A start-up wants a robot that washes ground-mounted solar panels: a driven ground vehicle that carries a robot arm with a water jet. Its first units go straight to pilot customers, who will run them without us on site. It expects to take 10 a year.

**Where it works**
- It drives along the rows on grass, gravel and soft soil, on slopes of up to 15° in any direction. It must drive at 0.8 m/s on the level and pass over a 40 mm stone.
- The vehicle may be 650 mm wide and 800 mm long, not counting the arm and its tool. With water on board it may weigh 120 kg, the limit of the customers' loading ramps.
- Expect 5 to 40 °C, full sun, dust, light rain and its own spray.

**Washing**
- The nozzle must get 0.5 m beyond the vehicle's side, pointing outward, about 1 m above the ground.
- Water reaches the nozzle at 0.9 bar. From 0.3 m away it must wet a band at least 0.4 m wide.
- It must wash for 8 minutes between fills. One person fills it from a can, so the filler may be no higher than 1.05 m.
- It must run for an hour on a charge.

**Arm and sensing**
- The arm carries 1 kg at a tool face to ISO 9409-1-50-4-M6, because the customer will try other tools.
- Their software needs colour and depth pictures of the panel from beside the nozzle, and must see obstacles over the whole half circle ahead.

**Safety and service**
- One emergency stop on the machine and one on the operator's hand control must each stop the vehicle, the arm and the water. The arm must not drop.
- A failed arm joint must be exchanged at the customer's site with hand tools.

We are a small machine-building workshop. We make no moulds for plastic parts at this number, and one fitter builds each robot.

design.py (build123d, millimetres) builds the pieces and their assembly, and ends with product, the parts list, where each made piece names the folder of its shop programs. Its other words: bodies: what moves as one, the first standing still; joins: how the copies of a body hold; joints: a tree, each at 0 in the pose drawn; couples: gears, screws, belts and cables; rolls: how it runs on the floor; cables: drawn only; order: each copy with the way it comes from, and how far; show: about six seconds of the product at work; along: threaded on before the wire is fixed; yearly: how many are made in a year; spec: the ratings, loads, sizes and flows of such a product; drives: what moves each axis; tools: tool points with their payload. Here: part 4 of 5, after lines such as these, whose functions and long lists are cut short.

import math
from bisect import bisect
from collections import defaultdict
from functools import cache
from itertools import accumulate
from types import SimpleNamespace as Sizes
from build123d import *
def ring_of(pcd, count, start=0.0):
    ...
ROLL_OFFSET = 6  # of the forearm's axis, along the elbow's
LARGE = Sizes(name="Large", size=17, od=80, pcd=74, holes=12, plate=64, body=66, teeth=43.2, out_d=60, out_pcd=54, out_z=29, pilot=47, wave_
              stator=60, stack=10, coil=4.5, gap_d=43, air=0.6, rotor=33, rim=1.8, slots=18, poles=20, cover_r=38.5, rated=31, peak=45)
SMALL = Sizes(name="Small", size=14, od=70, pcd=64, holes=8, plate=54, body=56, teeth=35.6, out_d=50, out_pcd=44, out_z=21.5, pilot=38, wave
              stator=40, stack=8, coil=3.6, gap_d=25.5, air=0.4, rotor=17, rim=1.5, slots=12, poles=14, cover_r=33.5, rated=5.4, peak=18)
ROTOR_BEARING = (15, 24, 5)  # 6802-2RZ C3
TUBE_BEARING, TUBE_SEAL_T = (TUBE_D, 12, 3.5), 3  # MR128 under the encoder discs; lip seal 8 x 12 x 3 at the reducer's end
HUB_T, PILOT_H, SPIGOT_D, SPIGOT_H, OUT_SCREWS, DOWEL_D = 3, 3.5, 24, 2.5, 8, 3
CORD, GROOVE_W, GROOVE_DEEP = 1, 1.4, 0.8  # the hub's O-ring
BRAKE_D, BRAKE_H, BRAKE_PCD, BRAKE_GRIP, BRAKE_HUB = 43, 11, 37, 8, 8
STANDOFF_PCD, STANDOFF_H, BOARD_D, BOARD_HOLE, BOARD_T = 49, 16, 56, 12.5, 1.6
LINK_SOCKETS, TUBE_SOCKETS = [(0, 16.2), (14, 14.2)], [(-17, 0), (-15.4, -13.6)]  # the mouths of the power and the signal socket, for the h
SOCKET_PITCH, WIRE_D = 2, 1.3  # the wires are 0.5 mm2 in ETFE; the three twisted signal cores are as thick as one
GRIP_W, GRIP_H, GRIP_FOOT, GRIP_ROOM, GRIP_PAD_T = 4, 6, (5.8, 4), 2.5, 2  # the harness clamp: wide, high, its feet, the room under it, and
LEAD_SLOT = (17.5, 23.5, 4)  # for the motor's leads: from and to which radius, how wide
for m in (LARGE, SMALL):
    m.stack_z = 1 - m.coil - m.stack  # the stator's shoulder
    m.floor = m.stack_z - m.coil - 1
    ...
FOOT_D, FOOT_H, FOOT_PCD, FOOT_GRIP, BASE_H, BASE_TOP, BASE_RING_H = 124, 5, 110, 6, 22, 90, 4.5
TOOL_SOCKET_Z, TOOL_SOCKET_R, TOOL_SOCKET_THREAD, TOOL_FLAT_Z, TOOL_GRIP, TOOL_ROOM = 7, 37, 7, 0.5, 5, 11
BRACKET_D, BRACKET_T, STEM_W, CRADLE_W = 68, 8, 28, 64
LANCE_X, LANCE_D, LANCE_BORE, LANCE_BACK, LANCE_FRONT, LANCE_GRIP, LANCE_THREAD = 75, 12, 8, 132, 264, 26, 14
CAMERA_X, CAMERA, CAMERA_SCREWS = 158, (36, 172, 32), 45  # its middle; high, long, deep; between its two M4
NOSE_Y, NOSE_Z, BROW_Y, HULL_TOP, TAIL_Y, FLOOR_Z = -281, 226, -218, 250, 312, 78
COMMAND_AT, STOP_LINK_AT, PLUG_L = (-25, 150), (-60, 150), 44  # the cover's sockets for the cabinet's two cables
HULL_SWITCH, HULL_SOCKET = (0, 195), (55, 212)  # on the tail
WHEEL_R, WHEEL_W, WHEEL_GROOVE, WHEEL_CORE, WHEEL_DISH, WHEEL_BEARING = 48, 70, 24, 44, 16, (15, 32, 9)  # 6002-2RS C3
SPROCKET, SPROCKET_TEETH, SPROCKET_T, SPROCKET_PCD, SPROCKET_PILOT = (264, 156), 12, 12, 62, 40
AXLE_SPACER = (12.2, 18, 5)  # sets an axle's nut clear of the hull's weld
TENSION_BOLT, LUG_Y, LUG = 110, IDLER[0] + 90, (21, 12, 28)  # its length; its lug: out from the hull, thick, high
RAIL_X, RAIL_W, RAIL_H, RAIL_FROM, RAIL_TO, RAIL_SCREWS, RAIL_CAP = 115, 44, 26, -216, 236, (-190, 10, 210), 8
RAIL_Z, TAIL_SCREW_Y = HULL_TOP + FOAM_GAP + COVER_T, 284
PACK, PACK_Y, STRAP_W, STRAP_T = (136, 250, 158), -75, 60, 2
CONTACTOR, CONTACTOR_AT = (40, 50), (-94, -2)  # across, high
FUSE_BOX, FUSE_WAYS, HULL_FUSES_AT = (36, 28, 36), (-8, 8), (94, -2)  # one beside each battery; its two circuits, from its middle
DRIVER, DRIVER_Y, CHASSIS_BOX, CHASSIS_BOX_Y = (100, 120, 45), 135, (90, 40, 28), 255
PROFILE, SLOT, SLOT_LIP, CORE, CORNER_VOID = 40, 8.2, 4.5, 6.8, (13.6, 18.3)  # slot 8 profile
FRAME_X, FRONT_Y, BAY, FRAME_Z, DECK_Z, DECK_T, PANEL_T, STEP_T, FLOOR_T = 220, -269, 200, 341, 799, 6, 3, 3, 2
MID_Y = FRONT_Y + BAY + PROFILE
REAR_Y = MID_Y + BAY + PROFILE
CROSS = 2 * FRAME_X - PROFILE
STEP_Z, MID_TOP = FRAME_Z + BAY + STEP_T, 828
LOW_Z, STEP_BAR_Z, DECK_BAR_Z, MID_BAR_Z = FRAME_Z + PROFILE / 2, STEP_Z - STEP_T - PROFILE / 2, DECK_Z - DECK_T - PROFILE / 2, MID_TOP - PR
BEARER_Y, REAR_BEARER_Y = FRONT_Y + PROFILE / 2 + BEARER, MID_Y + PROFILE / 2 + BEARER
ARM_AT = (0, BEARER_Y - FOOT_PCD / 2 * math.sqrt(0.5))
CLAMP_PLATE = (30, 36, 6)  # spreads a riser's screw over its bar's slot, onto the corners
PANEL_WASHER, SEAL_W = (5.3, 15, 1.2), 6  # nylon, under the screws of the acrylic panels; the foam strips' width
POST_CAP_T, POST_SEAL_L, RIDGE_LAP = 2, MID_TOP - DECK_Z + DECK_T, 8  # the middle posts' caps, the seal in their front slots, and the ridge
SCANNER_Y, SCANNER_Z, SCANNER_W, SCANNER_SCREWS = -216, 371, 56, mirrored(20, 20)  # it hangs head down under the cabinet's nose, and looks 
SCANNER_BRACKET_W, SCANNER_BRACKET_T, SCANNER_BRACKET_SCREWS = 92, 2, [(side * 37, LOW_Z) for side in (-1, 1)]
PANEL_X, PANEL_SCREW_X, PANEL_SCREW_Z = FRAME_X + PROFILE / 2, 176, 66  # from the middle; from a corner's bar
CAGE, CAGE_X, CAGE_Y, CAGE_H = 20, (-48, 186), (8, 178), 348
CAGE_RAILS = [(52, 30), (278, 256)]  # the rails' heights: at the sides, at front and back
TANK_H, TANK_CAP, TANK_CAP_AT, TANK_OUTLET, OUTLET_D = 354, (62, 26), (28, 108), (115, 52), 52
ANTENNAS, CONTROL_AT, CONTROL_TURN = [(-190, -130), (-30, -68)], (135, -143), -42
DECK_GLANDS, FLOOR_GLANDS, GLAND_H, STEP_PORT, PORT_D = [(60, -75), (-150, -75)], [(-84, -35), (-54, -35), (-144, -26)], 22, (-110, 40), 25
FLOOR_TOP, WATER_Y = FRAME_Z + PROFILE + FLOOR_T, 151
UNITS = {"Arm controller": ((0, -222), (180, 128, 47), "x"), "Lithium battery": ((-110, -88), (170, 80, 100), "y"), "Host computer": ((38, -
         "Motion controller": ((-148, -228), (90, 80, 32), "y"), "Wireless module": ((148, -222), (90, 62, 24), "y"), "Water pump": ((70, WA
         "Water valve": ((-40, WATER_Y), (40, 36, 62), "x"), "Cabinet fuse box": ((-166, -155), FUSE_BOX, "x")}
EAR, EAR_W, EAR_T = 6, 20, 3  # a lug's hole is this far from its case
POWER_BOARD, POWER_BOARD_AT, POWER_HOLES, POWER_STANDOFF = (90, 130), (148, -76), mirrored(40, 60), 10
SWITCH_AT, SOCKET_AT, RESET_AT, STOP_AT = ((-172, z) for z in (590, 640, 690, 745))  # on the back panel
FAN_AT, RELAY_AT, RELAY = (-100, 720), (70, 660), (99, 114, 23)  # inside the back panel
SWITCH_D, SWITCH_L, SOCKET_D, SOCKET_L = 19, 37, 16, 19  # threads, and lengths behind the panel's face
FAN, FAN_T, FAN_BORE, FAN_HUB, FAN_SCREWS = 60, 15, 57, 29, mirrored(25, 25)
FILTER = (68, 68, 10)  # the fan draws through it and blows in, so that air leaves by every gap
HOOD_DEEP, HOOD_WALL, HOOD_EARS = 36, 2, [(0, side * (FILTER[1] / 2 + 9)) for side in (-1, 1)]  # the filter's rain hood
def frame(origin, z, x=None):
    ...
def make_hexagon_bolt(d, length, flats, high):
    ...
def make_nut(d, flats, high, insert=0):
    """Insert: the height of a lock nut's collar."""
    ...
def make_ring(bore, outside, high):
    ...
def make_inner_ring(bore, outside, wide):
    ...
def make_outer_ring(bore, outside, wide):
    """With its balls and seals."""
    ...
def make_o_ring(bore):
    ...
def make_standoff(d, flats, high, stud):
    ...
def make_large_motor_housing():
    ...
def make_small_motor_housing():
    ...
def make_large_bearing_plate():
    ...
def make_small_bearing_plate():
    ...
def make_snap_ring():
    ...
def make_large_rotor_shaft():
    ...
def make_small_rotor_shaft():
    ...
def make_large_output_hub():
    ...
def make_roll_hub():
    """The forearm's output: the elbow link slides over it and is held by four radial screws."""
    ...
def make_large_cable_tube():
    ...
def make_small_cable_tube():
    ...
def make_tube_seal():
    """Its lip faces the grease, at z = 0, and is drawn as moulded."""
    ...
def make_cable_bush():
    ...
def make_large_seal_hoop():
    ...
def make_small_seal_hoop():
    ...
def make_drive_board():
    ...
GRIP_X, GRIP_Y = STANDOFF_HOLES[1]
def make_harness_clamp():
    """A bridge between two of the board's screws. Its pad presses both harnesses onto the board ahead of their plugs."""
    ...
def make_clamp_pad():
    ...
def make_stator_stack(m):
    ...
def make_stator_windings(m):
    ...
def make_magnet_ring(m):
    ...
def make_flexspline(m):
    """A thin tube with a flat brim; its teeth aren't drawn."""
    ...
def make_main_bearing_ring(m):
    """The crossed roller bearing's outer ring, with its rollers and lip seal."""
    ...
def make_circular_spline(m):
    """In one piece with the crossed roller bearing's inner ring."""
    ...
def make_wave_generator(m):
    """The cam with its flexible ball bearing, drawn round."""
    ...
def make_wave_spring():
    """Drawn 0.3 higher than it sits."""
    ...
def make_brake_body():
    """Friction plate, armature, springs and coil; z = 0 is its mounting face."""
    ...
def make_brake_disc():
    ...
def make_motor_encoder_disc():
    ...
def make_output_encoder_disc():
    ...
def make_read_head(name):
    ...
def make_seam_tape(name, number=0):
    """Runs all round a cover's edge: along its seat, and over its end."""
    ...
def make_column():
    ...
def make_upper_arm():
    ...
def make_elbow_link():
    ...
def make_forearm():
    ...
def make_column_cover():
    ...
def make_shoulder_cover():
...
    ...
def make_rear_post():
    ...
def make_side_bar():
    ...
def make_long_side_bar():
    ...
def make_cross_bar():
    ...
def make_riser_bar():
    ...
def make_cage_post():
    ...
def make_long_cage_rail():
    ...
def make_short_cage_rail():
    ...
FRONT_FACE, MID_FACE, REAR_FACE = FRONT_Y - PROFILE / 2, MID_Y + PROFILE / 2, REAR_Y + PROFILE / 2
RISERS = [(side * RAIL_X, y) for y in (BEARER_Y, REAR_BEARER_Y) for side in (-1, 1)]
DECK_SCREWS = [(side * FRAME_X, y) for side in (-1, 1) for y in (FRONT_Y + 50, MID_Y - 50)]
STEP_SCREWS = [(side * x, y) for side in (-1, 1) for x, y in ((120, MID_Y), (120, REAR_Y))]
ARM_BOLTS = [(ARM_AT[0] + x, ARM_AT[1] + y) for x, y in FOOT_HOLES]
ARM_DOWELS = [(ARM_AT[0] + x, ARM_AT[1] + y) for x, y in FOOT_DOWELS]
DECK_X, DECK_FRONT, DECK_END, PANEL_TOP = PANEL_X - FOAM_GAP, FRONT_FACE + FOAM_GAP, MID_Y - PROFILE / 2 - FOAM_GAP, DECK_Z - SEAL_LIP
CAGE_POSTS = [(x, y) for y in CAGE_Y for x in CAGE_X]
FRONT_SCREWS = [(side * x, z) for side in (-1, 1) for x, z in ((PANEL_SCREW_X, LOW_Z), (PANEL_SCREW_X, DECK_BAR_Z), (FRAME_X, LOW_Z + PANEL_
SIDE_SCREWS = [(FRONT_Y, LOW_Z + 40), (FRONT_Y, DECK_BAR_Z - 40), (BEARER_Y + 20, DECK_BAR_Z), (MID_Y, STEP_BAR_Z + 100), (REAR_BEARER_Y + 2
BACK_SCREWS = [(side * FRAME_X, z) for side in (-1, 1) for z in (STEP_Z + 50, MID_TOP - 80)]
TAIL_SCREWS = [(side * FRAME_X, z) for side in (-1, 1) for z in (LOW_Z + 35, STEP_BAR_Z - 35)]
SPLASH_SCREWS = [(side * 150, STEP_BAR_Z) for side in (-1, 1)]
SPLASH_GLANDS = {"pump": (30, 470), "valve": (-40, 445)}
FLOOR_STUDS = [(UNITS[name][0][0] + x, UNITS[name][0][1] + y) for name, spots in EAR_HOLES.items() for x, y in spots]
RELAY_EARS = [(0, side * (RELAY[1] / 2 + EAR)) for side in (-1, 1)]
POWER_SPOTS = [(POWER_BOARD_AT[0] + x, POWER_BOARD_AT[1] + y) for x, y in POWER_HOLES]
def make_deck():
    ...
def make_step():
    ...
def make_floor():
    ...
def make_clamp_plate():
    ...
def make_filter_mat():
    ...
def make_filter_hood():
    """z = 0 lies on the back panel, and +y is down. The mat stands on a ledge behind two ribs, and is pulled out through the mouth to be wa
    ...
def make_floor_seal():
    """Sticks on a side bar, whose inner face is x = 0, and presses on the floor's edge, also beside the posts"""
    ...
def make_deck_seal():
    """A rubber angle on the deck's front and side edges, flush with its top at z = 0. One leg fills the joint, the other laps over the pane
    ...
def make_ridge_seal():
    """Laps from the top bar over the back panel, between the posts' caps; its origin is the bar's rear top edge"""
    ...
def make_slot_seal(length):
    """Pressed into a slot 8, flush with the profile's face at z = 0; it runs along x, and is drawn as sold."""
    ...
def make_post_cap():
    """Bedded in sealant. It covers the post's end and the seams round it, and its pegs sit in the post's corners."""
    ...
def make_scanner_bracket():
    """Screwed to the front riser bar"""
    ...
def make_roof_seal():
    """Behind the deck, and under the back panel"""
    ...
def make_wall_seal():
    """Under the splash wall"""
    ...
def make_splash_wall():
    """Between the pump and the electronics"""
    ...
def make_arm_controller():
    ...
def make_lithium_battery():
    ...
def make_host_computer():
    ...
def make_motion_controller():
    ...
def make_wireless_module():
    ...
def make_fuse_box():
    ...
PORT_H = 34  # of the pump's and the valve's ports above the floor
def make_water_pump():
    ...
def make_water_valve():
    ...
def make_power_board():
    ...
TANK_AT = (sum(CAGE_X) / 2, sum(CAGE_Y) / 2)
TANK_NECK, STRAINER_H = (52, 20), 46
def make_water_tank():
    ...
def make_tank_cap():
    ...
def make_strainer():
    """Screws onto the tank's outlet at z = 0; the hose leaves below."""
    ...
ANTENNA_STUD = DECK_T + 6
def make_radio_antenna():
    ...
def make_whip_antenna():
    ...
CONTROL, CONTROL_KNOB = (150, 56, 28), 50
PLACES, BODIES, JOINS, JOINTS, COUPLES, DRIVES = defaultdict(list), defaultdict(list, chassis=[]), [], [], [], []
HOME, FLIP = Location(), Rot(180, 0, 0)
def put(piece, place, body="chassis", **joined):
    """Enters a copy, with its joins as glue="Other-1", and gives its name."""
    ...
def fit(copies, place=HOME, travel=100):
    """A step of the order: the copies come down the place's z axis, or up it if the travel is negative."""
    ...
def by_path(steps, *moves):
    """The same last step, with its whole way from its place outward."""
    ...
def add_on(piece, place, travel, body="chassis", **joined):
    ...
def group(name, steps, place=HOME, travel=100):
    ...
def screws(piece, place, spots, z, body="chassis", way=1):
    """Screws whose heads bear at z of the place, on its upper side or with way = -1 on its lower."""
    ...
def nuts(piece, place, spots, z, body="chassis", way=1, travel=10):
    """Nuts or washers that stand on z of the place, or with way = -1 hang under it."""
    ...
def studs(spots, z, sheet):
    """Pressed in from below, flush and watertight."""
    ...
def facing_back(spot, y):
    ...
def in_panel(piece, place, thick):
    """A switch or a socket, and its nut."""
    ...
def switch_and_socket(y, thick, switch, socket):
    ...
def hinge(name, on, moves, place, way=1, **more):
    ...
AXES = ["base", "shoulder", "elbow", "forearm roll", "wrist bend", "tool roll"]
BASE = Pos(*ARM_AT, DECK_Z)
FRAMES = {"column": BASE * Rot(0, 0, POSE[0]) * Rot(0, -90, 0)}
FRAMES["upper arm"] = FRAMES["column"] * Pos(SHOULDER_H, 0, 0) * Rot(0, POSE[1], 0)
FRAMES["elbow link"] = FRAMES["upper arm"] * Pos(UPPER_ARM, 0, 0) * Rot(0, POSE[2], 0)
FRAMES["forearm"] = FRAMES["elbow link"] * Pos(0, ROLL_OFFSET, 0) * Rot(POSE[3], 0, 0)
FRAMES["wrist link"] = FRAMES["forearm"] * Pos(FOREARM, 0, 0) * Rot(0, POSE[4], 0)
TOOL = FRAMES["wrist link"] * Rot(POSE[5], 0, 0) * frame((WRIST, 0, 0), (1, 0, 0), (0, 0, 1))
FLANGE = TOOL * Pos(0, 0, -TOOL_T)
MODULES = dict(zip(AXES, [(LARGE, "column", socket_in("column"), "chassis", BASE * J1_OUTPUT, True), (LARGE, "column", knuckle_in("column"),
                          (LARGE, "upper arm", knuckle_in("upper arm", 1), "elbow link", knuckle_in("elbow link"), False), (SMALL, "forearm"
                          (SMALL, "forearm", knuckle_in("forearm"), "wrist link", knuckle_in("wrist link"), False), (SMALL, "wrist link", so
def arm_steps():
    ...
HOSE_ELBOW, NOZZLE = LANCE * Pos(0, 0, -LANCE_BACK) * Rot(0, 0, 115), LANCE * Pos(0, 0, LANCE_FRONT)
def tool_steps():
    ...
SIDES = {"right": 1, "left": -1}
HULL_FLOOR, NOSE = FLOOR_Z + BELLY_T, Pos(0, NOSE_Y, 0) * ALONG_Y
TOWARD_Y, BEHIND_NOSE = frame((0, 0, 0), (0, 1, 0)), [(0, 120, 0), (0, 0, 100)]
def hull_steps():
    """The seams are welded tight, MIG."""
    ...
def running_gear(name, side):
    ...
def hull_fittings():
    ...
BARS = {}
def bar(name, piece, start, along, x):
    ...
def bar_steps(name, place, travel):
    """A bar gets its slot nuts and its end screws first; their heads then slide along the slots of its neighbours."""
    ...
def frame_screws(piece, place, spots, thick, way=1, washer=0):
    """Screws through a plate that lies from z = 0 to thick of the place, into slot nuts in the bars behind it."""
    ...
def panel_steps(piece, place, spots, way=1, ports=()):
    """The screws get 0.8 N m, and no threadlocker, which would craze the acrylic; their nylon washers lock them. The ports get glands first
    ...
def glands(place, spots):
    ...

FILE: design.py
def floor_steps():
    top, floor = Pos(0, 0, FLOOR_TOP), put("Floor", Pos(0, 0, FLOOR_TOP - FLOOR_T))
    steps = fit(floor) + glands(top, FLOOR_GLANDS) + nuts("Thin nut M12x1.5", top, FLOOR_GLANDS, -FLOOR_T, way=-1)
    steps += nuts("Clamp plate", top, RISERS, 0) + add_on("Wall seal", top * Pos(0, MID_FACE + (PANEL_T - SEAL_W) / 2), 10, glue=floor)
    steps += studs(FLOOR_STUDS, FLOOR_TOP - FLOOR_T, floor) + fit([put(name, top * Pos(*middle)) for name, (middle, _, _) in UNITS.items()], top, 15) + nuts("Lock nut M4", top, FLOOR_STUDS, EAR_T)
    steps += fit([put("Power board standoff", top * Pos(*spot)) for spot in POWER_SPOTS], top, 8) + nuts("Lock nut M3", top, POWER_SPOTS, -FLOOR_T, way=-1)
    steps += add_on("Power board", top * Pos(*POWER_BOARD_AT, POWER_STANDOFF), 10) + screws("Cap screw M3x6", top, POWER_SPOTS, POWER_STANDOFF + BOARD_T)
    seals = [put("Floor seal", frame((side * CROSS / 2, (FRONT_Y + MID_Y) / 2, MID_FOOT), (0, 0, 1), (side, 0, 0)), glue=BARS[f"{name} low bar"].copy) for name, side in SIDES.items()]
    steps = by_path(group("floor", steps), (0, 0, 8), (0, REAR_FACE - FRONT_FACE, 0))
    for seal, side in zip(seals, SIDES.values()):
        steps += by_path(fit(seal), (0, 0, 250), (-20 * side, 0, 0), (0, -300, 0))
    return steps


def scanner_steps():
    seat, on_bar = Pos(0, SCANNER_Y, SCANNER_Z) * Rot(0, 180, 0), Pos(0, BEARER_Y - PROFILE / 2, 0) * ALONG_Y
    steps = fit(put("Scanner bracket", HOME)) + add_on("Laser scanner", seat, 30) + screws("Cap screw M3x8", seat, SCANNER_SCREWS, -SCANNER_BRACKET_T, way=-1)
    return group("scanner", steps, on_bar, 100) + frame_screws("Button screw M5x12", on_bar, SCANNER_BRACKET_SCREWS, SCANNER_BRACKET_T)


def step_steps():
    top, step = Pos(0, 0, STEP_Z), put("Step", Pos(0, 0, STEP_Z - STEP_T))
    steps = fit(step) + add_on("Step grommet", top * Pos(*STEP_PORT), 12, snap=step)
    steps += fit([put("Cage post", top * Pos(*spot)) for spot in CAGE_POSTS], top, 10) + screws("Button screw M5x12", top, CAGE_POSTS, -STEP_T, way=-1)
    for at_sides, at_ends in CAGE_RAILS:
        rails = [("Short cage rail", frame((x, CAGE_Y[0] + CAGE / 2, STEP_Z + at_sides), (0, 1, 0), (1, 0, 0))) for x in CAGE_X]
        rails += [("Long cage rail", frame((CAGE_X[0] + CAGE / 2, y, STEP_Z + at_ends), (1, 0, 0), (0, 1, 0))) for y in CAGE_Y]
        for piece, place in rails:
            steps += fit(put(piece, place), top, CAGE_H) + screws("Button screw M5x30", place, [(0, 0)], -CAGE, way=-1) + screws("Button screw M5x30", place, [(0, 0)], CAGE_PROFILES[piece][0] + CAGE)
    steps = group("step", steps, top, MID_TOP - STEP_Z + 20) + frame_screws("Button screw M5x12", top * Pos(0, 0, -STEP_T), STEP_SCREWS, STEP_T)
    return steps + add_on("Roof seal", top * Pos(0, MID_FACE), MID_TOP - STEP_Z + 80, glue=step)


def tank_steps():
    top = Pos(0, 0, STEP_Z)
    tank = fit(put("Water tank", top * Pos(*TANK_AT), rests="Step-1")) + add_on("Tank cap", top * Pos(*TANK_CAP_AT, TANK_H + 2), 25) + add_on("Strainer", top * Pos(*TANK_OUTLET, -14), -12)
    return group("tank", tank, top, CAGE_H + 70)


def deck_steps():
    top, under = Pos(0, 0, DECK_Z), Pos(0, 0, DECK_Z - DECK_T)
    deck = put("Deck", under)
    steps = fit(deck) + add_on("Roof seal", frame((0, DECK_END, DECK_Z), (0, 1, 0), (1, 0, 0)), 10, glue=deck)
    steps += fit(put("Deck seal", top, glue=deck), TOWARD_Y, DECK_FRONT - DECK_END - 10)
    steps += fit([put("Dowel 4x12", under * Pos(*spot), press=deck) for spot in ARM_DOWELS], top, 14)
    steps = by_path(group("deck", steps), (0, -5, 0), (0, 0, 50)) + frame_screws("Button screw M5x16", under, DECK_SCREWS, DECK_T) + add_on("Deck grommet", BASE, 12, snap=deck) + glands(top, DECK_GLANDS)
    steps += add_on("Radio antenna", top * Pos(*ANTENNAS[0]), 14) + add_on("Whip antenna", top * Pos(*ANTENNAS[1]), 14)
    steps += by_path(nuts("Thin nut M8", under, ANTENNAS, 0, way=-1), (0, 0, -60), (0, -250, 0))
    steps += group("arm", arm_steps(), top, 20)
    for spot in ARM_BOLTS:
        outward = [(0, 0, 45), (math.copysign(80, spot[0]), 0, 0)]
        if spot[1] > ARM_AT[1]:
            steps += by_path(frame_screws("Cap screw M6x25", under, [spot], DECK_T + FOOT_GRIP), *outward)
        else:
            steps += by_path(screws("Cap screw M6x25", top, [spot], FOOT_GRIP), *outward)
            for piece, z in (("Washer M6", 0), ("Lock nut M6", -1.6)):
                steps += by_path(fit(put(piece, under * Pos(*spot, z) * FLIP)), (0, 0, -60), (0, -100, 0))
    return steps + tool_steps() + fit([put("Hand control", HAND_CONTROL, rests=deck), put("Control knob", HAND_CONTROL * Pos(CONTROL_KNOB, 0, CONTROL[2]))], top, 10)


HAND_CONTROL = Pos(*CONTROL_AT, DECK_Z) * Rot(0, 0, CONTROL_TURN)
STOP_BUTTON, FAN_SEAT = facing_back(STOP_AT, MID_FACE + PANEL_T), Pos(0, MID_FACE, 0) * ALONG_Y * Pos(*FAN_AT)
RELAY_SEAT = Pos(0, MID_FACE, 0) * ALONG_Y * Pos(*RELAY_AT)


def fan_steps():
    hinge("fan", "chassis", "fan", FAN_SEAT)
    outlet, outside = FAN_SEAT * Pos(0, 0, FAN_T) * Rot(0, 180, 0), facing_back(FAN_AT, MID_FACE + PANEL_T)
    steps = by_path(fit([put("Fan frame", outlet), put("Fan rotor", outlet, "fan")]), (0, -320, 0))
    steps += screws("Button screw M4x25", FAN_SEAT, FAN_SCREWS, -PANEL_T, way=-1) + nuts("Lock nut M4", FAN_SEAT, FAN_SCREWS, FAN_T)
    steps += add_on("Filter hood", outside, 10) + screws("Button screw M4x12", outside, HOOD_EARS, EAR_T) + by_path(nuts("Lock nut M4", FAN_SEAT, HOOD_EARS, 0), (0, -60, 0), (0, 0, -40), (0, -260, 0))
    return steps + by_path(add_on("Filter mat", outside * Pos(0, 0, EAR_T), 10), (0, 0, -FILTER[1] - 20), (0, 250, 0))


def slot_seal_steps():
    """Closes the slots of the middle posts and the top bar, where they stand above the deck."""
    top_bar, steps = BARS["top middle bar"].copy, []
    for spot, out in (((MID_Y, MID_TOP), (0, 0, 1)), ((MID_Y - PROFILE / 2, MID_BAR_Z), (0, -1, 0))):
        steps += add_on("Bar slot seal", frame((0, *spot), out, (1, 0, 0)), 10, snap=top_bar)
    for name, side in SIDES.items():
        steps += add_on("Post slot seal", frame((side * FRAME_X, MID_Y - PROFILE / 2, MID_TOP - POST_SEAL_L / 2), (0, -1, 0), (0, 0, 1)), 10, snap=BARS[f"{name} middle post"].copy)
    return steps


def cap_steps():
    caps = [put("Post cap", Pos(side * FRAME_X, MID_Y, MID_TOP), glue=BARS[f"{name} middle post"].copy) for name, side in SIDES.items()]
    return fit(caps, HOME, 10) + add_on("Ridge seal", Pos(0, MID_FACE, MID_TOP), 10, glue=BARS["top middle bar"].copy)


def stop_steps():
    steps = by_path(add_on("Safety relay", RELAY_SEAT, 10), (0, -320, 0)) + screws("Button screw M4x12", RELAY_SEAT, RELAY_EARS, -PANEL_T, way=-1) + nuts("Lock nut M4", RELAY_SEAT, RELAY_EARS, EAR_T)
    steps += fit([put("Stop button", STOP_BUTTON), put("Stop button head", STOP_BUTTON)], STOP_BUTTON, 55)
    steps += by_path(add_on("Stop button nut", STOP_BUTTON * Pos(0, 0, -PANEL_T) * FLIP, 50), (0, -50, 0), (0, 0, -60), (0, -270, 0))
    return steps + in_panel("Reset button", facing_back(RESET_AT, MID_FACE + PANEL_T), PANEL_T)


def cabinet_steps():
    for name, side in SIDES.items():
        for post, y, z in (("front", FRONT_Y, FRAME_Z), ("middle", MID_Y, MID_FOOT), ("rear", REAR_Y, FRAME_Z)):
            bar(f"{name} {post} post", f"{post.capitalize()} post", (side * FRAME_X, y, z), (0, 0, 1), (1, 0, 0))
        for which, y, z in (("low", FRONT_Y, LOW_Z), ("top front", FRONT_Y, DECK_BAR_Z), ("top rear", MID_Y, STEP_BAR_Z)):
            bar(f"{name} {which} bar", "Long side bar" if which == "low" else "Side bar", (side * FRAME_X, y + PROFILE / 2, z), (0, 1, 0), (1, 0, 0))
    for name, y, z in (("low front bar", FRONT_Y, LOW_Z), ("top front bar", FRONT_Y, DECK_BAR_Z), ("deck bearer", BEARER_Y, DECK_BAR_Z), ("top middle bar", MID_Y, MID_BAR_Z), ("step bar", MID_Y, STEP_BAR_Z),
                       ("rear bar", REAR_Y, STEP_BAR_Z), ("front riser bar", BEARER_Y, LOW_Z), ("rear riser bar", REAR_BEARER_Y, LOW_Z)):
        bar(name, "Riser bar" if "riser" in name else "Cross bar", (-CROSS / 2, y, z), (1, 0, 0), (0, 1, 0))
    across = lambda y: Pos(0, y + PANEL_T, 0) * ALONG_Y
    fittings = floor_steps() + by_path(screws("Cap screw M6x120", HOME, RISERS, FLOOR_TOP + CLAMP_PLATE[2]), (0, 0, 280), (0, 500, 0))
    fittings += panel_steps("Splash wall", across(MID_FACE), SPLASH_SCREWS, -1, list(SPLASH_GLANDS.values())) + step_steps()
    closing = slot_seal_steps() + deck_steps() + fit(put("Back panel", across(MID_FACE)), HOME, CAGE_H + 20)
    closing += frame_screws("Button screw M5x12", across(MID_FACE), BACK_SCREWS, PANEL_T, -1) + fan_steps() + switch_and_socket(MID_FACE + PANEL_T, PANEL_T, SWITCH_AT, SOCKET_AT) + stop_steps()
    closing += panel_steps("Side panel", Pos(PANEL_X, 0, 0) * ALONG_X, SIDE_SCREWS) + panel_steps("Side panel", Pos(-PANEL_X - PANEL_T, 0, 0) * ALONG_X, SIDE_SCREWS, -1)
    closing += panel_steps("Tail panel", across(REAR_FACE), TAIL_SCREWS, -1) + panel_steps("Front panel", across(FRONT_FACE - PANEL_T), FRONT_SCREWS) + cap_steps() + tank_steps()
    high, carried = MID_TOP - FRAME_Z + 10, {"front riser bar": scanner_steps()}
    slides = [("right middle post", HOME, 10), ("left middle post", HOME, 10), ("step bar", HOME, high)]
    slides += [(f"{name} {which} bar", HOME, -high) for name in SIDES for which in ("top front", "top rear")] + [(f"{name} low bar", TOWARD_Y, -LONG_BAR) for name in SIDES]
    slides += [("front riser bar", TOWARD_Y, -BAY), ("deck bearer", TOWARD_Y, -BAY), ("rear riser bar", TOWARD_Y, BAY)]
    slides += [(f"{name} {post} post", HOME, high) for name in SIDES for post in ("front", "rear")] + [("low front bar", HOME, -50), ("top front bar", HOME, 50), ("rear bar", HOME, 50)]
    skeleton = [step for slide in slides for step in bar_steps(*slide) + carried.get(slide[0], [])]
    risers = fit([put("Riser", Pos(*spot, RAIL_Z + RAIL_H)) for spot in RISERS], HOME, 10)
    return risers + group("cabinet frame", skeleton, HOME, 10) + fittings + bar_steps("top middle bar", HOME, 50) + closing


# Screws that clamp metal are set with medium threadlocker. Whatever passes the hull's wall or the deck is bedded in sealant.
ORDER = hull_steps() + [step for name, side in SIDES.items() for step in running_gear(name, side)] + hull_fittings() + cabinet_steps()


# ================================================================ cables and hoses
# The drive board's plugs
LEAD_PLUG, PLUG_H, BRAKE_PLUG, BRAKE_PLUG_H = (0.75, -18.75), 3, ring_of(STANDOFF_PCD, 1, 210)[0], 7.3  # the motor's, on top; the brake's, underneath
WIRE_Z, WIRE_RISE, WIRE_SPREAD = 0.7, 7, 1.4  # the harness' wires: where they lie on the board, the corner of their arch into the tube, and how far six lie from the seventh
CONTACT_IN, CONTACT_Z, HOP_Z = 4.5, 1.5, 6.7  # where a wire leaves its crimp: behind the socket's mouth, and over the board; the signal lead's way over the power socket
GRIP_LANES = [17.5 - 1.45 * k for k in range(7)]  # where those from the link pass under the clamp
WIRE_COLOURS = ["red"] * 3 + ["black"] * 3 + ["yellow"]
TERMINALS = {"battery": (-34, 15), "host": (-34, -50), "arm": (-34, -22), "motion": (0, -55), "wireless": (26, -55), "fan": (-20, -55), "valve": (-20, 54), "pump": (2, 54), "stop": (24, 54)}
TERMINAL_H = 8


def on(body, place, *points):
    return [(body, (place * Pos(*point)).position) for point in points]


def fixed(*points):
    return on("chassis", HOME, *points)


def strand(d, finish, stations):
    return {"d": d, "finish": finish, "through": [[body, [round(v, 2) for v in spot], [round(v, 4) for v in way.normalized()]] for body, spot, way in stations]}


def bends(d, corners):
    """Straight runs from corner to corner, with bends of a little over three diameters."""
    ways = [(b - a).normalized() for (_, a), (_, b) in zip(corners, corners[1:])]
    stations = [(*corners[0], ways[0])]
    for (body, spot), before, after in zip(corners[1:], ways, ways[1:]):
        half, radius = math.radians(before.get_angle(after)) / 2, 3.3 * d
        reach = radius * math.tan(half)
        middle = [(body, spot + (after - before).normalized() * radius * (1 / math.cos(half) - 1), before + after)] if half > 0.4 else []
        for station in [(body, spot - before * reach, before), *middle, (body, spot + after * reach, after)]:
            if (station[1] - stations[-1][1]).length > 1:
                stations.append(station)
    return [s for s in stations if (s[1] - corners[-1][1]).length > 1.2] + [(*corners[-1], ways[-1])]


def curves(before, points, after):
    """A free length through the points, between two laid ones."""
    spots = [before[-1][1], *(spot for _, spot in points), after[0][1]]
    return before + [(body, spot, (c - spot).normalized() + (spot - a).normalized()) for (body, spot), a, c in zip(points, spots, spots[2:])] + after


def cable(d, corners, finish="black rubber"):
    return strand(d, finish, bends(d, corners))


def board_of(axis, *points):
    """Points over a module's board, from its upper face."""
    m, holder, seat = MODULES[axis][:3]
    return on(holder, seat * Pos(0, 0, m.board_z - BOARD_T) * FLIP, *points)


def through_tube(axis):
    """From over the board, along the axis, to the hub."""
    m, _, _, driven, out, _ = MODULES[axis]
    return board_of(axis, (0, 0, WIRE_RISE), (0, 0, -20)) + on(driven, out, (0, 0, m.out_z - PILOT_H))

def contacts(sockets, way):
    """Where the six power wires and the signal lead leave their plugs."""
    (x, y), signal = sockets
    return [(x - way * CONTACT_IN, y + way * SOCKET_PITCH * (k - 2.5), CONTACT_Z) for k in range(6)] + [(*signal, WIRE_Z if way > 0 else 2 * CONTACT_Z)]


def from_tube(axis):
    """For each wire, the way from its plug under the clamp, toward the tube."""
    return [board_of(axis, (x, y, z), *[(GRIP_X + side * GRIP_W / 2, y, WIRE_Z) for side in (-1, 1)]) for x, y, z in contacts(TUBE_SOCKETS, 1)]


def from_link(axis, past=1.5):
    """For each wire, the way from its plug under the clamp, and so far past it."""
    wires = []
    for k, ((x, y, z), lane) in enumerate(zip(contacts(LINK_SOCKETS, -1), GRIP_LANES)):
        out = [(x - CONTACT_IN - 1, y, z)] if k < 6 else [(x - 5, y - 1, HOP_Z), (LINK_SOCKETS[0][0], lane, HOP_Z)]
        wires.append(board_of(axis, (x, y, z), *out, (GRIP_X + GRIP_W, lane, WIRE_Z), (GRIP_X - GRIP_W / 2 - past, lane, WIRE_Z)))
    return wires


def harness(starts, way, ends):
    """Seven wires that keep together along the way, each from its own start to its own end."""
    runs = [(b - a).normalized() for (_, a), (_, b) in zip(way, way[1:])]
    side, wires = runs[0].cross(Vector(1, 2, 3)).normalized(), [list(start) for start in starts]
    for (body, spot), before, after in zip(way, runs[:1] + runs, runs + runs[-1:]):
        middle = (before + after).normalized()
        for k, wire in enumerate(wires):
            off = side.rotate(Axis((0, 0, 0), before), 60 * k) * WIRE_SPREAD * (k < 6)
            wire.append((body, spot + off - before * off.dot(middle) / before.dot(middle)))
        side -= middle * 2 * side.dot(middle)
    return [cable(WIRE_D, wire + end[::-1], f"{colour} plastic") for wire, end, colour in zip(wires, ends, WIRE_COLOURS)]


def inside(link, *points):
    return on(link, FRAMES[link], *[(x, y, 0) for x, y in points])


def motor_leads(axis):
    m, holder, seat = MODULES[axis][:3]
    coil, slot, notch, end, leads = m.stack_z - m.coil, LEAD_SLOT[1] - 0.5, BOARD_D / 2 - 2.2, m.board_z - BOARD_T - PLUG_H, []
    for k, colour in enumerate(("red", "yellow", "black")):
        x, pin = 1.25 * (k - 1), LEAD_PLUG[0] + 3 * SOCKET_PITCH * (k - 1)
        start = [(x, slot, coil)] if m is LARGE else [(x, LEAD_SLOT[0], coil - 1.2), (x, slot, coil - 1.2)]
        way = [(x, slot, m.rear - 4), (x, notch, m.board_z + 4), (x, notch, end), (pin, -LEAD_PLUG[1], end)]
        leads.append(cable(1.2, on(holder, seat, *start, *way), f"{colour} plastic"))
    way = [(*ring_of(BRAKE_D, 1, 165)[0], -13), (*ring_of(STANDOFF_PCD, 1, 185)[0], -13), (*BRAKE_PLUG, -13), (*BRAKE_PLUG, -BOARD_T - BRAKE_PLUG_H)]
    return leads + [cable(1.2, board_of(axis, *way), "blue plastic")]


def unit_top(name, x, y):
    return (UNITS[name][0][0] + x, UNITS[name][0][1] + y, FLOOR_TOP + UNITS[name][1][2])


def terminal(name):
    return (POWER_BOARD_AT[0] + TERMINALS[name][0], POWER_BOARD_AT[1] + TERMINALS[name][1], FLOOR_TOP + POWER_STANDOFF + BOARD_T + TERMINAL_H)


def over(a, z, b):
    """Up from a, across at z, and on to b."""
    return fixed(a, (*a[:2], z), (*b[:2], z), b)


def via_splash_wall(name, *start):
    (x, z), end = SPLASH_GLANDS[name], terminal(name)
    return fixed(*start, (x, MID_FACE - 25, z), (*end[:2], z), end)


def port(name, way, out):
    """On the line of the pump's or the valve's ports, so far out of the one that faces along y by way."""
    (x, y), (long, wide, _), _ = UNITS[name]
    return (x + (long / 2 - 20) * (name == "Water pump"), y + way * (wide / 2 + 10 + out), FLOOR_TOP + PORT_H)


past_rim, off_board = (lambda axis: board_of(axis, (-34, 10, 5))), (lambda axis: board_of(axis, (-17, 11, 16)))  # where the wires gather: beside a knuckle's board, and over one that lies across its link
UPRIGHT = 5.5  # past the clamp, for wires that rise from there
CONTROLLER_PLUG = [fixed(unit_top("Arm controller", 3 * k, ARM_AT[1] - UNITS["Arm controller"][0][1])) for k in range(-3, 4)]
HARNESS = (harness(CONTROLLER_PLUG, fixed((*ARM_AT, STEP_Z), (*ARM_AT, DECK_Z)) + through_tube("base")[::-1], from_tube("base"))
           + harness(from_link("base", UPRIGHT), off_board("base") + inside("column", (140, -44)) + past_rim("shoulder"), from_link("shoulder"))
           + harness(from_tube("shoulder"), through_tube("shoulder") + inside("upper arm", (0, 46), (62, 46), (94, 28), (124, -22), (148, -47)) + past_rim("elbow"), from_link("elbow"))
           + harness(from_tube("elbow"), through_tube("elbow") + inside("elbow link", (0, 45), (50, 42), (66, ROLL_OFFSET)) + through_tube("forearm roll")[::-1], from_tube("forearm roll"))
           + harness(from_link("forearm roll", UPRIGHT), off_board("forearm roll") + inside("forearm", (165, -37)) + past_rim("wrist bend"), from_link("wrist bend"))
           + harness(from_tube("wrist bend"), through_tube("wrist bend") + inside("wrist link", (0, 40), (46, 38)) + off_board("tool roll"), from_link("tool roll", UPRIGHT))
           + [cable(WIRE_D, from_tube("tool roll")[-1] + through_tube("tool roll") + on("tool", FLANGE, (0, 0, TOOL_SOCKET_Z + 1), (0, TOOL_SOCKET_R - 6, TOOL_SOCKET_Z)))])

DRIVER_TOP, PACK_END, BOX_TOP = HULL_FLOOR + DRIVER[2], PACK_Y + PACK[1] / 2 + 8, HULL_FLOOR + CHASSIS_BOX[2]
POLE_Z, LEAD_Y, SOCKET_END = HULL_FLOOR + PACK[2] - 30, PACK_END + 42, RAIL_Z - SOCKET_L
on_contactor = lambda x, y, z=HULL_FLOOR + CONTACTOR[1]: (CONTACTOR_AT[0] + x, CONTACTOR_AT[1] + y, z)
on_fuses = lambda way, z=HULL_FLOOR + FUSE_BOX[2]: (HULL_FUSES_AT[0] + 6, HULL_FUSES_AT[1] + FUSE_WAYS[way], z)
HULL_WIRING = [cable(5, fixed((-25, PACK_END, POLE_Z), (-25, PACK_END + 22, POLE_Z), (CONTACTOR_AT[0] + 8, PACK_END + 22, POLE_Z), on_contactor(8, 0, POLE_Z), on_contactor(8, 0)), "red plastic"),
               cable(5, fixed(on_contactor(-8, 0), on_contactor(-8, 0, 198), (CONTACTOR_AT[0] - 8, LEAD_Y, 198), (-25, LEAD_Y, 198), (-25, LEAD_Y, DRIVER_TOP)), "red plastic"),
               cable(5, fixed((25, PACK_END, POLE_Z), (25, LEAD_Y, POLE_Z), (25, LEAD_Y, DRIVER_TOP)), "black plastic"),
               cable(3, fixed(on_fuses(1), on_fuses(1, 190), (82, 90, 190), (82, 190, 190), (28, CHASSIS_BOX_Y - 8, 190), (28, CHASSIS_BOX_Y - 8, BOX_TOP))),
               cable(4, fixed((*COMMAND_AT, SOCKET_END), (*COMMAND_AT, 190), (COMMAND_AT[0], CHASSIS_BOX_Y - 8, 190), (COMMAND_AT[0], CHASSIS_BOX_Y - 8, BOX_TOP))),
               cable(3, fixed(*((STOP_LINK_AT[0] + x, STOP_LINK_AT[1], z) for x, z in ((2, SOCKET_END), (2, 205), (20, 175), (20, DRIVER_TOP)))), "yellow plastic"),
               cable(3, fixed(*((STOP_LINK_AT[0] - 2, STOP_LINK_AT[1], z) for z in (SOCKET_END, 150)), (-73, 130, 150), on_contactor(21, -14, 150), on_contactor(0, -14, 150), on_contactor(0, -14)), "yellow plastic")]
HULL_WIRING += [cable(7, over((side * 41, DRIVER_Y - 20, DRIVER_TOP), 220, (side * 109, DRIVER_Y - 20, SPROCKET[1] + 31))) for side in (-1, 1)]
HULL_WIRING += [cable(4, over((14, DRIVER_Y + 50, DRIVER_TOP), 160, (14, CHASSIS_BOX_Y, BOX_TOP)))]
HULL_WIRING += [cable(3, fixed((side * 40, CHASSIS_BOX_Y + 8, BOX_TOP), (side * 40, CHASSIS_BOX_Y + 8, 228), (x, 170, 228), (x, -200, 228), (x, -235, z), (x, NOSE_Y + 14, z))) for side, (x, z) in zip((-1, 1), LAMP_HOLES)]
HULL_WIRING += [cable(3, fixed(*((HULL_SWITCH[0], y, HULL_SWITCH[1]) for y in (TAIL_Y - SWITCH_L, PACK_Y + PACK[1] / 2)))),
                cable(5, fixed(*((HULL_SOCKET[0], y, HULL_SOCKET[1]) for y in (TAIL_Y - SOCKET_L, 250)), (87, 190, 191), (87, 90, 191), on_fuses(0, 202), on_fuses(0)))]
HULL_WIRING += [cable(7, fixed(*((x, HULL_FUSES_AT[1] + y, HULL_FLOOR + FUSE_BOX[2] / 2) for x in (PACK[0] / 2, HULL_FUSES_AT[0] - FUSE_BOX[1] / 2)))) for y in FUSE_WAYS]
CAP_CORDS = [cable(1.5, on("chassis", cap, (0, 2.5, 15.2), (0, 24, 15.2), (0, 24, 2), (0, 10, 2))) for cap in PLACES["Charge cap"]]

PLUG_TOP, UNDER_FLOOR, RELAY_Y = RAIL_Z + PLUG_L, 322, MID_FACE - RELAY[2] / 2
on_relay = lambda side, z, out=0: (RELAY_AT[0] + side * (RELAY[0] / 2 + out), RELAY_Y, RELAY_AT[1] + z)
CABINET_WIRING = [cable(7, over(unit_top("Cabinet fuse box", FUSE_WAYS[1], 0), 515, terminal("battery"))),
                  cable(6, over(terminal("arm"), 470, unit_top("Arm controller", 70, 44))),
                  cable(4, over(terminal("host"), 460, unit_top("Host computer", 42, -20))),
                  cable(5, over(terminal("motion"), 500, unit_top("Motion controller", 28, 30))),
                  cable(4, over(terminal("wireless"), 435, unit_top("Wireless module", 26, 16))),
                  cable(5, over(unit_top("Host computer", -8, -45), 462, unit_top("Arm controller", 30, 44)), "blue plastic"),
                  cable(5, over(unit_top("Host computer", -43, -45), 476, unit_top("Motion controller", 18, 0)), "blue plastic"),
                  cable(5, over(unit_top("Host computer", 22, -45), 487, unit_top("Wireless module", -24, 4)), "blue plastic"),
                  cable(6, over(unit_top("Motion controller", -14, 34), 492, (*FLOOR_GLANDS[0], UNDER_FLOOR)) + fixed((*COMMAND_AT, UNDER_FLOOR), (*COMMAND_AT, PLUG_TOP))),
                  cable(5, over(unit_top("Motion controller", 4, 34), 492, (*FLOOR_GLANDS[1], FRAME_Z - 4))
                        + fixed((-52, SCANNER_Y + 20, FRAME_Z - 4), *((x, SCANNER_Y - 10, SCANNER_Z - 18) for x in (-52, -SCANNER_W / 2))), "blue plastic"),
                  cable(4, via_splash_wall("pump", *((SPLASH_GLANDS["pump"][0], WATER_Y, z) for z in (FLOOR_TOP + PORT_H + 23, SPLASH_GLANDS["pump"][1])))),
                  cable(4, via_splash_wall("valve", (SPLASH_GLANDS["valve"][0], WATER_Y - 14, SPLASH_GLANDS["valve"][1]))),
                  *(cable(3, over(unit_top("Wireless module", x, -18), z, (*spot, DECK_Z - ANTENNA_STUD))) for x, z, spot in zip((-33, 2), (700, 720), ANTENNAS)),
                  cable(2.4, over((FAN_AT[0], MID_FACE - FAN_T + 2, FAN_AT[1] - FAN / 2), 580, terminal("fan")))]
BATTERY_AT, BATTERY, FUSES_AT = *UNITS["Lithium battery"][:2], UNITS["Cabinet fuse box"][0]
for d, (x, z), long, end in ((3, SWITCH_AT, SWITCH_L, unit_top("Lithium battery", SWITCH_AT[0] - BATTERY_AT[0], 20)), (5, SOCKET_AT, SOCKET_L, unit_top("Cabinet fuse box", FUSE_WAYS[0], 0))):
    CABINET_WIRING.append(cable(d, fixed((x, MID_FACE + PANEL_T - long, z), (*end[:2], z), end)))
CABINET_WIRING += [cable(7, fixed(*((FUSES_AT[0] + x, y, FLOOR_TOP + FUSE_BOX[2] / 2) for y in (BATTERY_AT[1] - BATTERY[1] / 2, FUSES_AT[1] + FUSE_BOX[1] / 2)))) for x in FUSE_WAYS]

STOP_END, RESET_END = MID_FACE + PANEL_T - 47, MID_FACE + PANEL_T - SWITCH_L
STOP_WIRING = [cable(d, fixed(*way), "yellow plastic") for d, way in (
    (4, [(STOP_AT[0], STOP_END, STOP_AT[1]), (STOP_AT[0], -95, STOP_AT[1]), (STOP_AT[0], -95, RELAY_AT[1] + 15), (-10, -95, RELAY_AT[1] + 15), on_relay(-1, 15, 30.5), on_relay(-1, 15)]),
    (3, [(RESET_AT[0], RESET_END, RESET_AT[1]), (RESET_AT[0], -56, RESET_AT[1]), (0, -56, RESET_AT[1]), on_relay(-1, 30, 20.5), on_relay(-1, 30)]),
    (5, [on_relay(-1, -40), on_relay(-1, -40, 40.5), (-20, -60, RELAY_AT[1] - 40), (FLOOR_GLANDS[2][0], -60, RELAY_AT[1] - 40), (FLOOR_GLANDS[2][0], -60, 492), (*FLOOR_GLANDS[2], 492),
         (*FLOOR_GLANDS[2], UNDER_FLOOR), (-80, 50, UNDER_FLOOR), (*STOP_LINK_AT, UNDER_FLOOR), (*STOP_LINK_AT, PLUG_TOP)]),
    (5, [on_relay(1, -20), on_relay(1, -20, 52.5), (terminal("stop")[0], -62, RELAY_AT[1] - 20), (terminal("stop")[0], -62, 470), (*terminal("stop")[:2], 470), terminal("stop")]),
    (5, [on_relay(1, 20), on_relay(1, 20, 30.5), (150, -110, RELAY_AT[1] + 20), (*unit_top("Arm controller", -60, 44)[:2], RELAY_AT[1] + 20), unit_top("Arm controller", -60, 44)]))]

CAMERA_PORT, CONTROL_PORT = DECK_GLANDS
CONTROL_CABLE = curves(bends(5, fixed(on_relay(-1, -5), on_relay(-1, -5, 45.5), (-25, CONTROL_PORT[1], RELAY_AT[1] - 5), (*CONTROL_PORT, RELAY_AT[1] - 5), (*CONTROL_PORT, DECK_Z + GLAND_H))),
                       fixed((-128, -84, 843), (-84, -98, 812), (-30, -108, 803), (20, -120, 802), (62, -150, 802), (103, -232, 802), (170, -270, 802), (222, -324, 802), (268, -346, 802), (292, -312, 803), (250, -255, 806)),
                       bends(5, on("chassis", HAND_CONTROL, (CONTROL[0] / 2 + 12, 0, 11), (CONTROL[0] / 2, 0, 11))))
# The hose's way up the arm, with the camera's cable beside it. They are tied only twice, to the column and to the upper arm, and hang free and bowed elsewhere; the ties aren't drawn
# The arm washes within J1 +-180, J2 -90 to 45, J3 -20 to 100, J4 +-90, J5 -90 to 45 and J6 +-90 from the pose; its controller keeps it there while the hose is on.
# That field needs 256 of the 300 mm between the ties, 444 of the 470 from there to the lance, and 120 from the loop behind the cabinet (the camera's cable has its loop on the deck).
COLUMN_TIE, UPPER_ARM_TIE = ("column", (-47, -165, 952)), ("upper arm", (81, -282, 1075))
ALONG_ARM = [("chassis", (-64, -92, 852)), ("column", (-38, -138, 885)), COLUMN_TIE, ("column", (-70, -228, 1010)), ("upper arm", (-61, -274, 1053)), ("upper arm", (-3, -280, 1069)),
             UPPER_ARM_TIE, ("upper arm", (137, -317, 1095)), ("elbow link", (177, -346, 1111)), ("forearm", (218, -363, 1138)), ("forearm", (248, -385, 1186)), ("forearm", (292, -387, 1232))]
LOOP_R, LOOP_Z, LOOP_SHIFT = 60, 670, 3  # the hose's service loop: radius, height of its middle, and how far each quarter turn steps aside
HOSE_LOOP = [(STEP_PORT[0] - LOOP_SHIFT * k, STEP_PORT[1] + LOOP_R * (1 - math.cos(k * math.pi / 2)), LOOP_Z + LOOP_R * math.sin(k * math.pi / 2)) for k in range(5)]
HOSE_ON_ARM = [(body, Vector(spot)) for body, spot in ALONG_ARM]
CAMERA_CABLE = curves(bends(3, over(unit_top("Host computer", -25, 20), 600, (*CAMERA_PORT, DECK_Z + GLAND_H))),
                      fixed((72, -98, 845), (100, -140, 839), (130, -224, 830), (120, -290, 814), (67, -338, 803), (-14, -360, 802), (-91, -327, 802), (-146, -267, 802), (-170, -160, 806), (-168, -85, 834), (-138, -5, 848),
                            (-98, 2, 858), (-82, -45, 860))
                      + [(body, spot + Vector((-4, -2.5, 4) if k < 8 else (0, 3, 5) if k == 8 else (3, 5, -1))) for k, (body, spot) in enumerate(HOSE_ON_ARM)] + on("tool", HOME, (352, -341, 1246)),
                      bends(3, on("tool", TOOL, (36, 54, -146), (56, 22, -132), (LANCE_X - 8, -8, -124), (LANCE_X + 2, -8, -95), (LANCE_X + 2, -8, -40), (LANCE_X + 12, -22, -20), (LANCE_X + 32, -21, 6),
                                  (CAMERA_X - 22, -33, 0), (CAMERA_X, -26, -31), (*CAMERA_PLUG, BRACKET_T - CAMERA_PLUG_L - 15), (*CAMERA_PLUG, BRACKET_T - CAMERA_PLUG_L))))
HOSE = "#dcdfe2 plastic"
HOSES = [cable(8, fixed((*TANK_OUTLET, STEP_Z - 4 - STRAINER_H), (*TANK_OUTLET, FLOOR_TOP + PORT_H), port("Water pump", -1, -10)), HOSE),
         cable(8, fixed(port("Water pump", 1, -10), port("Water pump", 1, 30), port("Water valve", 1, 43), port("Water valve", 1, -10)), HOSE),
         strand(8, HOSE, curves(bends(8, fixed(port("Water valve", -1, -10), port("Water valve", -1, 35), (*STEP_PORT, FLOOR_TOP + PORT_H), (*STEP_PORT, LOOP_Z - LOOP_R))),
                                fixed(*HOSE_LOOP, (-120, 39, 750), (-104, 22, 812), (-90, -28, 846)) + HOSE_ON_ARM + on("tool", HOME, (352, -342, 1255)),
                                bends(8, on("tool", HOSE_ELBOW, (ELBOW_L + 6, 0, ELBOW_Z), (ELBOW_L - 12, 0, ELBOW_Z)))))]
CABLES = HARNESS + [lead for axis in AXES for lead in motor_leads(axis)] + HULL_WIRING + CAP_CORDS + CABINET_WIRING + STOP_WIRING + [strand(5, "black rubber", CONTROL_CABLE), strand(3, "black rubber", CAMERA_CABLE)] + HOSES


def copies(piece, part):
    return [place * part for place in PLACES[piece]]


if __name__ == "__main__":
    assembly = Compound(children=[
        *copies("Hull belly", make_hull_belly()),  # Hull belly
        *copies("Hull rim", make_hull_rim()),  # Hull rim
        *copies("Hull side", make_hull_side()),  # Hull side
        *copies("Tension lug", make_tension_lug()),  # Tension lug
        *copies("Axle doubler", make_axle_doubler()),  # Axle doubler
        *copies("Battery stop", make_battery_stop()),  # Battery stop
        *copies("Stop pad", make_stop_pad()),  # Stop pad
        *copies("Bumper bar", make_bumper_bar()),  # Bumper bar
        *copies("Lamp", make_lamp()),  # Lamp
        *copies("Skid plate", make_skid_plate()),  # Skid plate
        *copies("Guard post", make_guard_post()),  # Guard post
        *copies("Track motor case", make_track_motor_case()),  # Track motor case
        *copies("Track motor shaft", make_track_motor_shaft()),  # Track motor shaft
        *copies("Key", make_key()),  # Key
        *copies("Sprocket hub", make_sprocket_hub()),  # Sprocket hub
        *copies("Sprocket plate", make_sprocket_plate()),  # Sprocket plate
        *copies("Sprocket drum", make_sprocket_drum()),  # Sprocket drum
        *copies("Tension bolt", make_hexagon_bolt(8, TENSION_BOLT, 13, 5.3)),  # Tension bolt
        *copies("Track", make_track()),  # Track
        *copies("Stub axle", make_stub_axle()),  # Stub axle
        *copies("Road wheel", make_road_wheel()),  # Road wheel
        *copies("Hub cap", make_hub_cap()),  # Hub cap
        *copies("Axle spacer", make_ring(*AXLE_SPACER)),  # Axle spacer
        *copies("Idler plate", make_idler_plate()),  # Idler plate
        *copies("Slot cover", make_slot_cover()),  # Slot cover
        *copies("Wheel bearing inner ring", make_inner_ring(*WHEEL_BEARING)),  # Wheel bearing inner ring
        *copies("Wheel bearing outer ring", make_outer_ring(*WHEEL_BEARING)),  # Wheel bearing outer ring
        *copies("Circlip", make_circlip()),  # Circlip
        *copies("Right guard", make_right_guard()),  # Right guard
        *copies("Right front trim", make_right_front_trim()),  # Right front trim
        *copies("Right rear trim", make_right_rear_trim()),  # Right rear trim
        *copies("Right front edge", make_right_front_edge()),  # Right front edge
        *copies("Right rear edge", make_right_rear_edge()),  # Right rear edge
        *copies("Left guard", make_left_guard()),  # Left guard
        *copies("Left front trim", make_left_front_trim()),  # Left front trim
        *copies("Left rear trim", make_left_rear_trim()),  # Left rear trim
        *copies("Left front edge", make_left_front_edge()),  # Left front edge
        *copies("Left rear edge", make_left_rear_edge()),  # Left rear edge
        *copies("Track driver", make_track_driver()),  # Track driver
        *copies("Chassis controller", make_chassis_controller()),  # Chassis controller
        *copies("Drive contactor", make_drive_contactor()),  # Drive contactor
        *copies("Chassis fuse box", make_fuse_box()),  # Chassis fuse box
        *copies("Battery strap", make_battery_strap()),  # Battery strap
        *copies("Chassis battery", make_chassis_battery()),  # Chassis battery
        *copies("Battery pad", make_battery_pad()),  # Battery pad
        *copies("Power switch", make_power_switch()),  # Power switch
        *copies("Power switch nut", make_nut(SWITCH_D, 22, 3)),  # Power switch nut
        *copies("Charge socket", make_charge_socket()),  # Charge socket
        *copies("Charge socket nut", make_nut(SOCKET_D, 19, 3)),  # Charge socket nut
        *copies("Charge cap", make_charge_cap()),  # Charge cap
        *copies("Hull gasket", make_hull_gasket()),  # Hull gasket
        *copies("Hull cover", make_hull_cover()),  # Hull cover
        *copies("Laser scanner", make_laser_scanner()),  # Laser scanner
        *copies("Scanner bracket", make_scanner_bracket()),  # Scanner bracket
        *copies("Breather", make_vent()),  # Breather
        *copies("Signal socket", make_charge_socket()),  # Signal socket
        *copies("Signal plug", make_signal_plug()),  # Signal plug
        *copies("Cable gland", make_gland()),  # Cable gland
        *copies("Payload rail", make_payload_rail()),  # Payload rail
        *copies("Rail cap", make_rail_cap()),  # Rail cap
        *copies("Front post", make_front_post()),  # Front post
        *copies("Middle post", make_middle_post()),  # Middle post
        *copies("Rear post", make_rear_post()),  # Rear post
        *copies("Side bar", make_side_bar()),  # Side bar
        *copies("Long side bar", make_long_side_bar()),  # Long side bar
        *copies("Cross bar", make_cross_bar()),  # Cross bar
        *copies("Riser bar", make_riser_bar()),  # Riser bar
        *copies("Floor", make_floor()),  # Floor
        *copies("Clamp plate", make_clamp_plate()),  # Clamp plate
        *copies("Filter mat", make_filter_mat()),  # Filter mat
        *copies("Wall seal", make_wall_seal()),  # Wall seal
        *copies("Roof seal", make_roof_seal()),  # Roof seal
        *copies("Filter hood", make_filter_hood()),  # Filter hood
        *copies("Floor seal", make_floor_seal()),  # Floor seal
        *copies("Deck seal", make_deck_seal()),  # Deck seal
        *copies("Ridge seal", make_ridge_seal()),  # Ridge seal
        *copies("Bar slot seal", make_slot_seal(CROSS)),  # Bar slot seal
        *copies("Post slot seal", make_slot_seal(POST_SEAL_L)),  # Post slot seal
        *copies("Post cap", make_post_cap()),  # Post cap
        *copies("Cabinet fuse box", make_fuse_box()),  # Cabinet fuse box
        *copies("Arm controller", make_arm_controller()),  # Arm controller
        *copies("Lithium battery", make_lithium_battery()),  # Lithium battery
        *copies("Host computer", make_host_computer()),  # Host computer
        *copies("Motion controller", make_motion_controller()),  # Motion controller
        *copies("Wireless module", make_wireless_module()),  # Wireless module
        *copies("Water pump", make_water_pump()),  # Water pump
        *copies("Water valve", make_water_valve()),  # Water valve
        *copies("Power board standoff", make_standoff(3, 5.5, POWER_STANDOFF, 6)),  # Power board standoff
        *copies("Power board", make_power_board()),  # Power board
        *copies("Splash wall", make_splash_wall()),  # Splash wall
        *copies("Step", make_step()),  # Step
        *copies("Step grommet", make_grommet(STEP_T)),  # Step grommet
        *copies("Cage post", make_cage_post()),  # Cage post
        *copies("Short cage rail", make_short_cage_rail()),  # Short cage rail
        *copies("Long cage rail", make_long_cage_rail()),  # Long cage rail
        *copies("Water tank", make_water_tank()),  # Water tank
        *copies("Tank cap", make_tank_cap()),  # Tank cap
        *copies("Strainer", make_strainer()),  # Strainer
        *copies("Deck", make_deck()),  # Deck
        *copies("Deck grommet", make_grommet(DECK_T)),  # Deck grommet
        *copies("Radio antenna", make_radio_antenna()),  # Radio antenna
        *copies("Whip antenna", make_whip_antenna()),  # Whip antenna
        *copies("Arm base", make_arm_base()),  # Arm base
        *copies("Base ring", make_base_ring()),  # Base ring
        *copies("Column", make_column()),  # Column
        *copies("Large motor housing", make_large_motor_housing()),  # Large motor housing
        *copies("Large rotor shaft", make_large_rotor_shaft()),  # Large rotor shaft
        *copies("Large stator stack", make_stator_stack(LARGE)),  # Large stator stack
        *copies("Large magnet ring", make_magnet_ring(LARGE)),  # Large magnet ring
        *copies("Large bearing plate", make_large_bearing_plate()),  # Large bearing plate
        *copies("Large flexspline", make_flexspline(LARGE)),  # Large flexspline
        *copies("Large main bearing ring", make_main_bearing_ring(LARGE)),  # Large main bearing ring
        *copies("Large circular spline", make_circular_spline(LARGE)),  # Large circular spline
        *copies("Large wave generator", make_wave_generator(LARGE)),  # Large wave generator
        *copies("Large output hub", make_large_output_hub()),  # Large output hub
        *copies("Large cable tube", make_large_cable_tube()),  # Large cable tube
        *copies("Drive board", make_drive_board()),  # Drive board
        *copies("Harness clamp", make_harness_clamp()),  # Harness clamp
        *copies("Clamp pad", make_clamp_pad()),  # Clamp pad
        *copies("Rotor bearing inner ring", make_inner_ring(*ROTOR_BEARING)),  # Rotor bearing inner ring
        *copies("Rotor bearing outer ring", make_outer_ring(*ROTOR_BEARING)),  # Rotor bearing outer ring
        *copies("Large O-ring", make_o_ring(LARGE.pilot - 2 * CORD)),  # Large O-ring
        *copies("Cable bush", make_cable_bush()),  # Cable bush
        *copies("Large stator windings", make_stator_windings(LARGE)),  # Large stator windings
        *copies("Wave spring", make_wave_spring()),  # Wave spring
        *copies("Snap ring", make_snap_ring()),  # Snap ring

        *copies("Tube seal", make_tube_seal()),  # Tube seal
        *copies("Tube bearing inner ring", make_inner_ring(*TUBE_BEARING)),  # Tube bearing inner ring
        *copies("Tube bearing outer ring", make_outer_ring(*TUBE_BEARING)),  # Tube bearing outer ring
        *copies("Brake body", make_brake_body()),  # Brake body
        *copies("Brake disc", make_brake_disc()),  # Brake disc
        *copies("Motor encoder disc", make_motor_encoder_disc()),  # Motor encoder disc
        *copies("Output encoder disc", make_output_encoder_disc()),  # Output encoder disc
        *copies("Board standoff", make_standoff(2.5, 4, STANDOFF_H, 5)),  # Board standoff
        *copies("Encoder read head", make_read_head("Encoder read head")),  # Encoder read head
        *copies("Output read head", make_read_head("Output read head")),  # Output read head
        *copies("Large seal hoop", make_large_seal_hoop()),  # Large seal hoop
        *copies("Column cover", make_column_cover()),  # Column cover
        *copies("Column cover tape", make_seam_tape("column")),  # Column cover tape
        *copies("Upper arm", make_upper_arm()),  # Upper arm
        *copies("Shoulder cover", make_shoulder_cover()),  # Shoulder cover
        *copies("Shoulder cover tape", make_seam_tape("upper arm")),  # Shoulder cover tape
        *copies("Upper arm cover", make_upper_arm_cover()),  # Upper arm cover
        *copies("Upper arm cover tape", make_seam_tape("upper arm", 1)),  # Upper arm cover tape
        *copies("Elbow link", make_elbow_link()),  # Elbow link
        *copies("Elbow cover", make_elbow_cover()),  # Elbow cover
        *copies("Elbow cover tape", make_seam_tape("elbow link")),  # Elbow cover tape
        *copies("Forearm", make_forearm()),  # Forearm
        *copies("Small motor housing", make_small_motor_housing()),  # Small motor housing
        *copies("Small rotor shaft", make_small_rotor_shaft()),  # Small rotor shaft
        *copies("Small stator stack", make_stator_stack(SMALL)),  # Small stator stack
        *copies("Small magnet ring", make_magnet_ring(SMALL)),  # Small magnet ring
        *copies("Small bearing plate", make_small_bearing_plate()),  # Small bearing plate
        *copies("Small flexspline", make_flexspline(SMALL)),  # Small flexspline
        *copies("Small main bearing ring", make_main_bearing_ring(SMALL)),  # Small main bearing ring
        *copies("Small circular spline", make_circular_spline(SMALL)),  # Small circular spline
        *copies("Small wave generator", make_wave_generator(SMALL)),  # Small wave generator
        *copies("Roll hub", make_roll_hub()),  # Roll hub
        *copies("Small cable tube", make_small_cable_tube()),  # Small cable tube
        *copies("Small O-ring", make_o_ring(SMALL.pilot - 2 * CORD)),  # Small O-ring
        *copies("Small stator windings", make_stator_windings(SMALL)),  # Small stator windings
        *copies("Small seal hoop", make_small_seal_hoop()),  # Small seal hoop
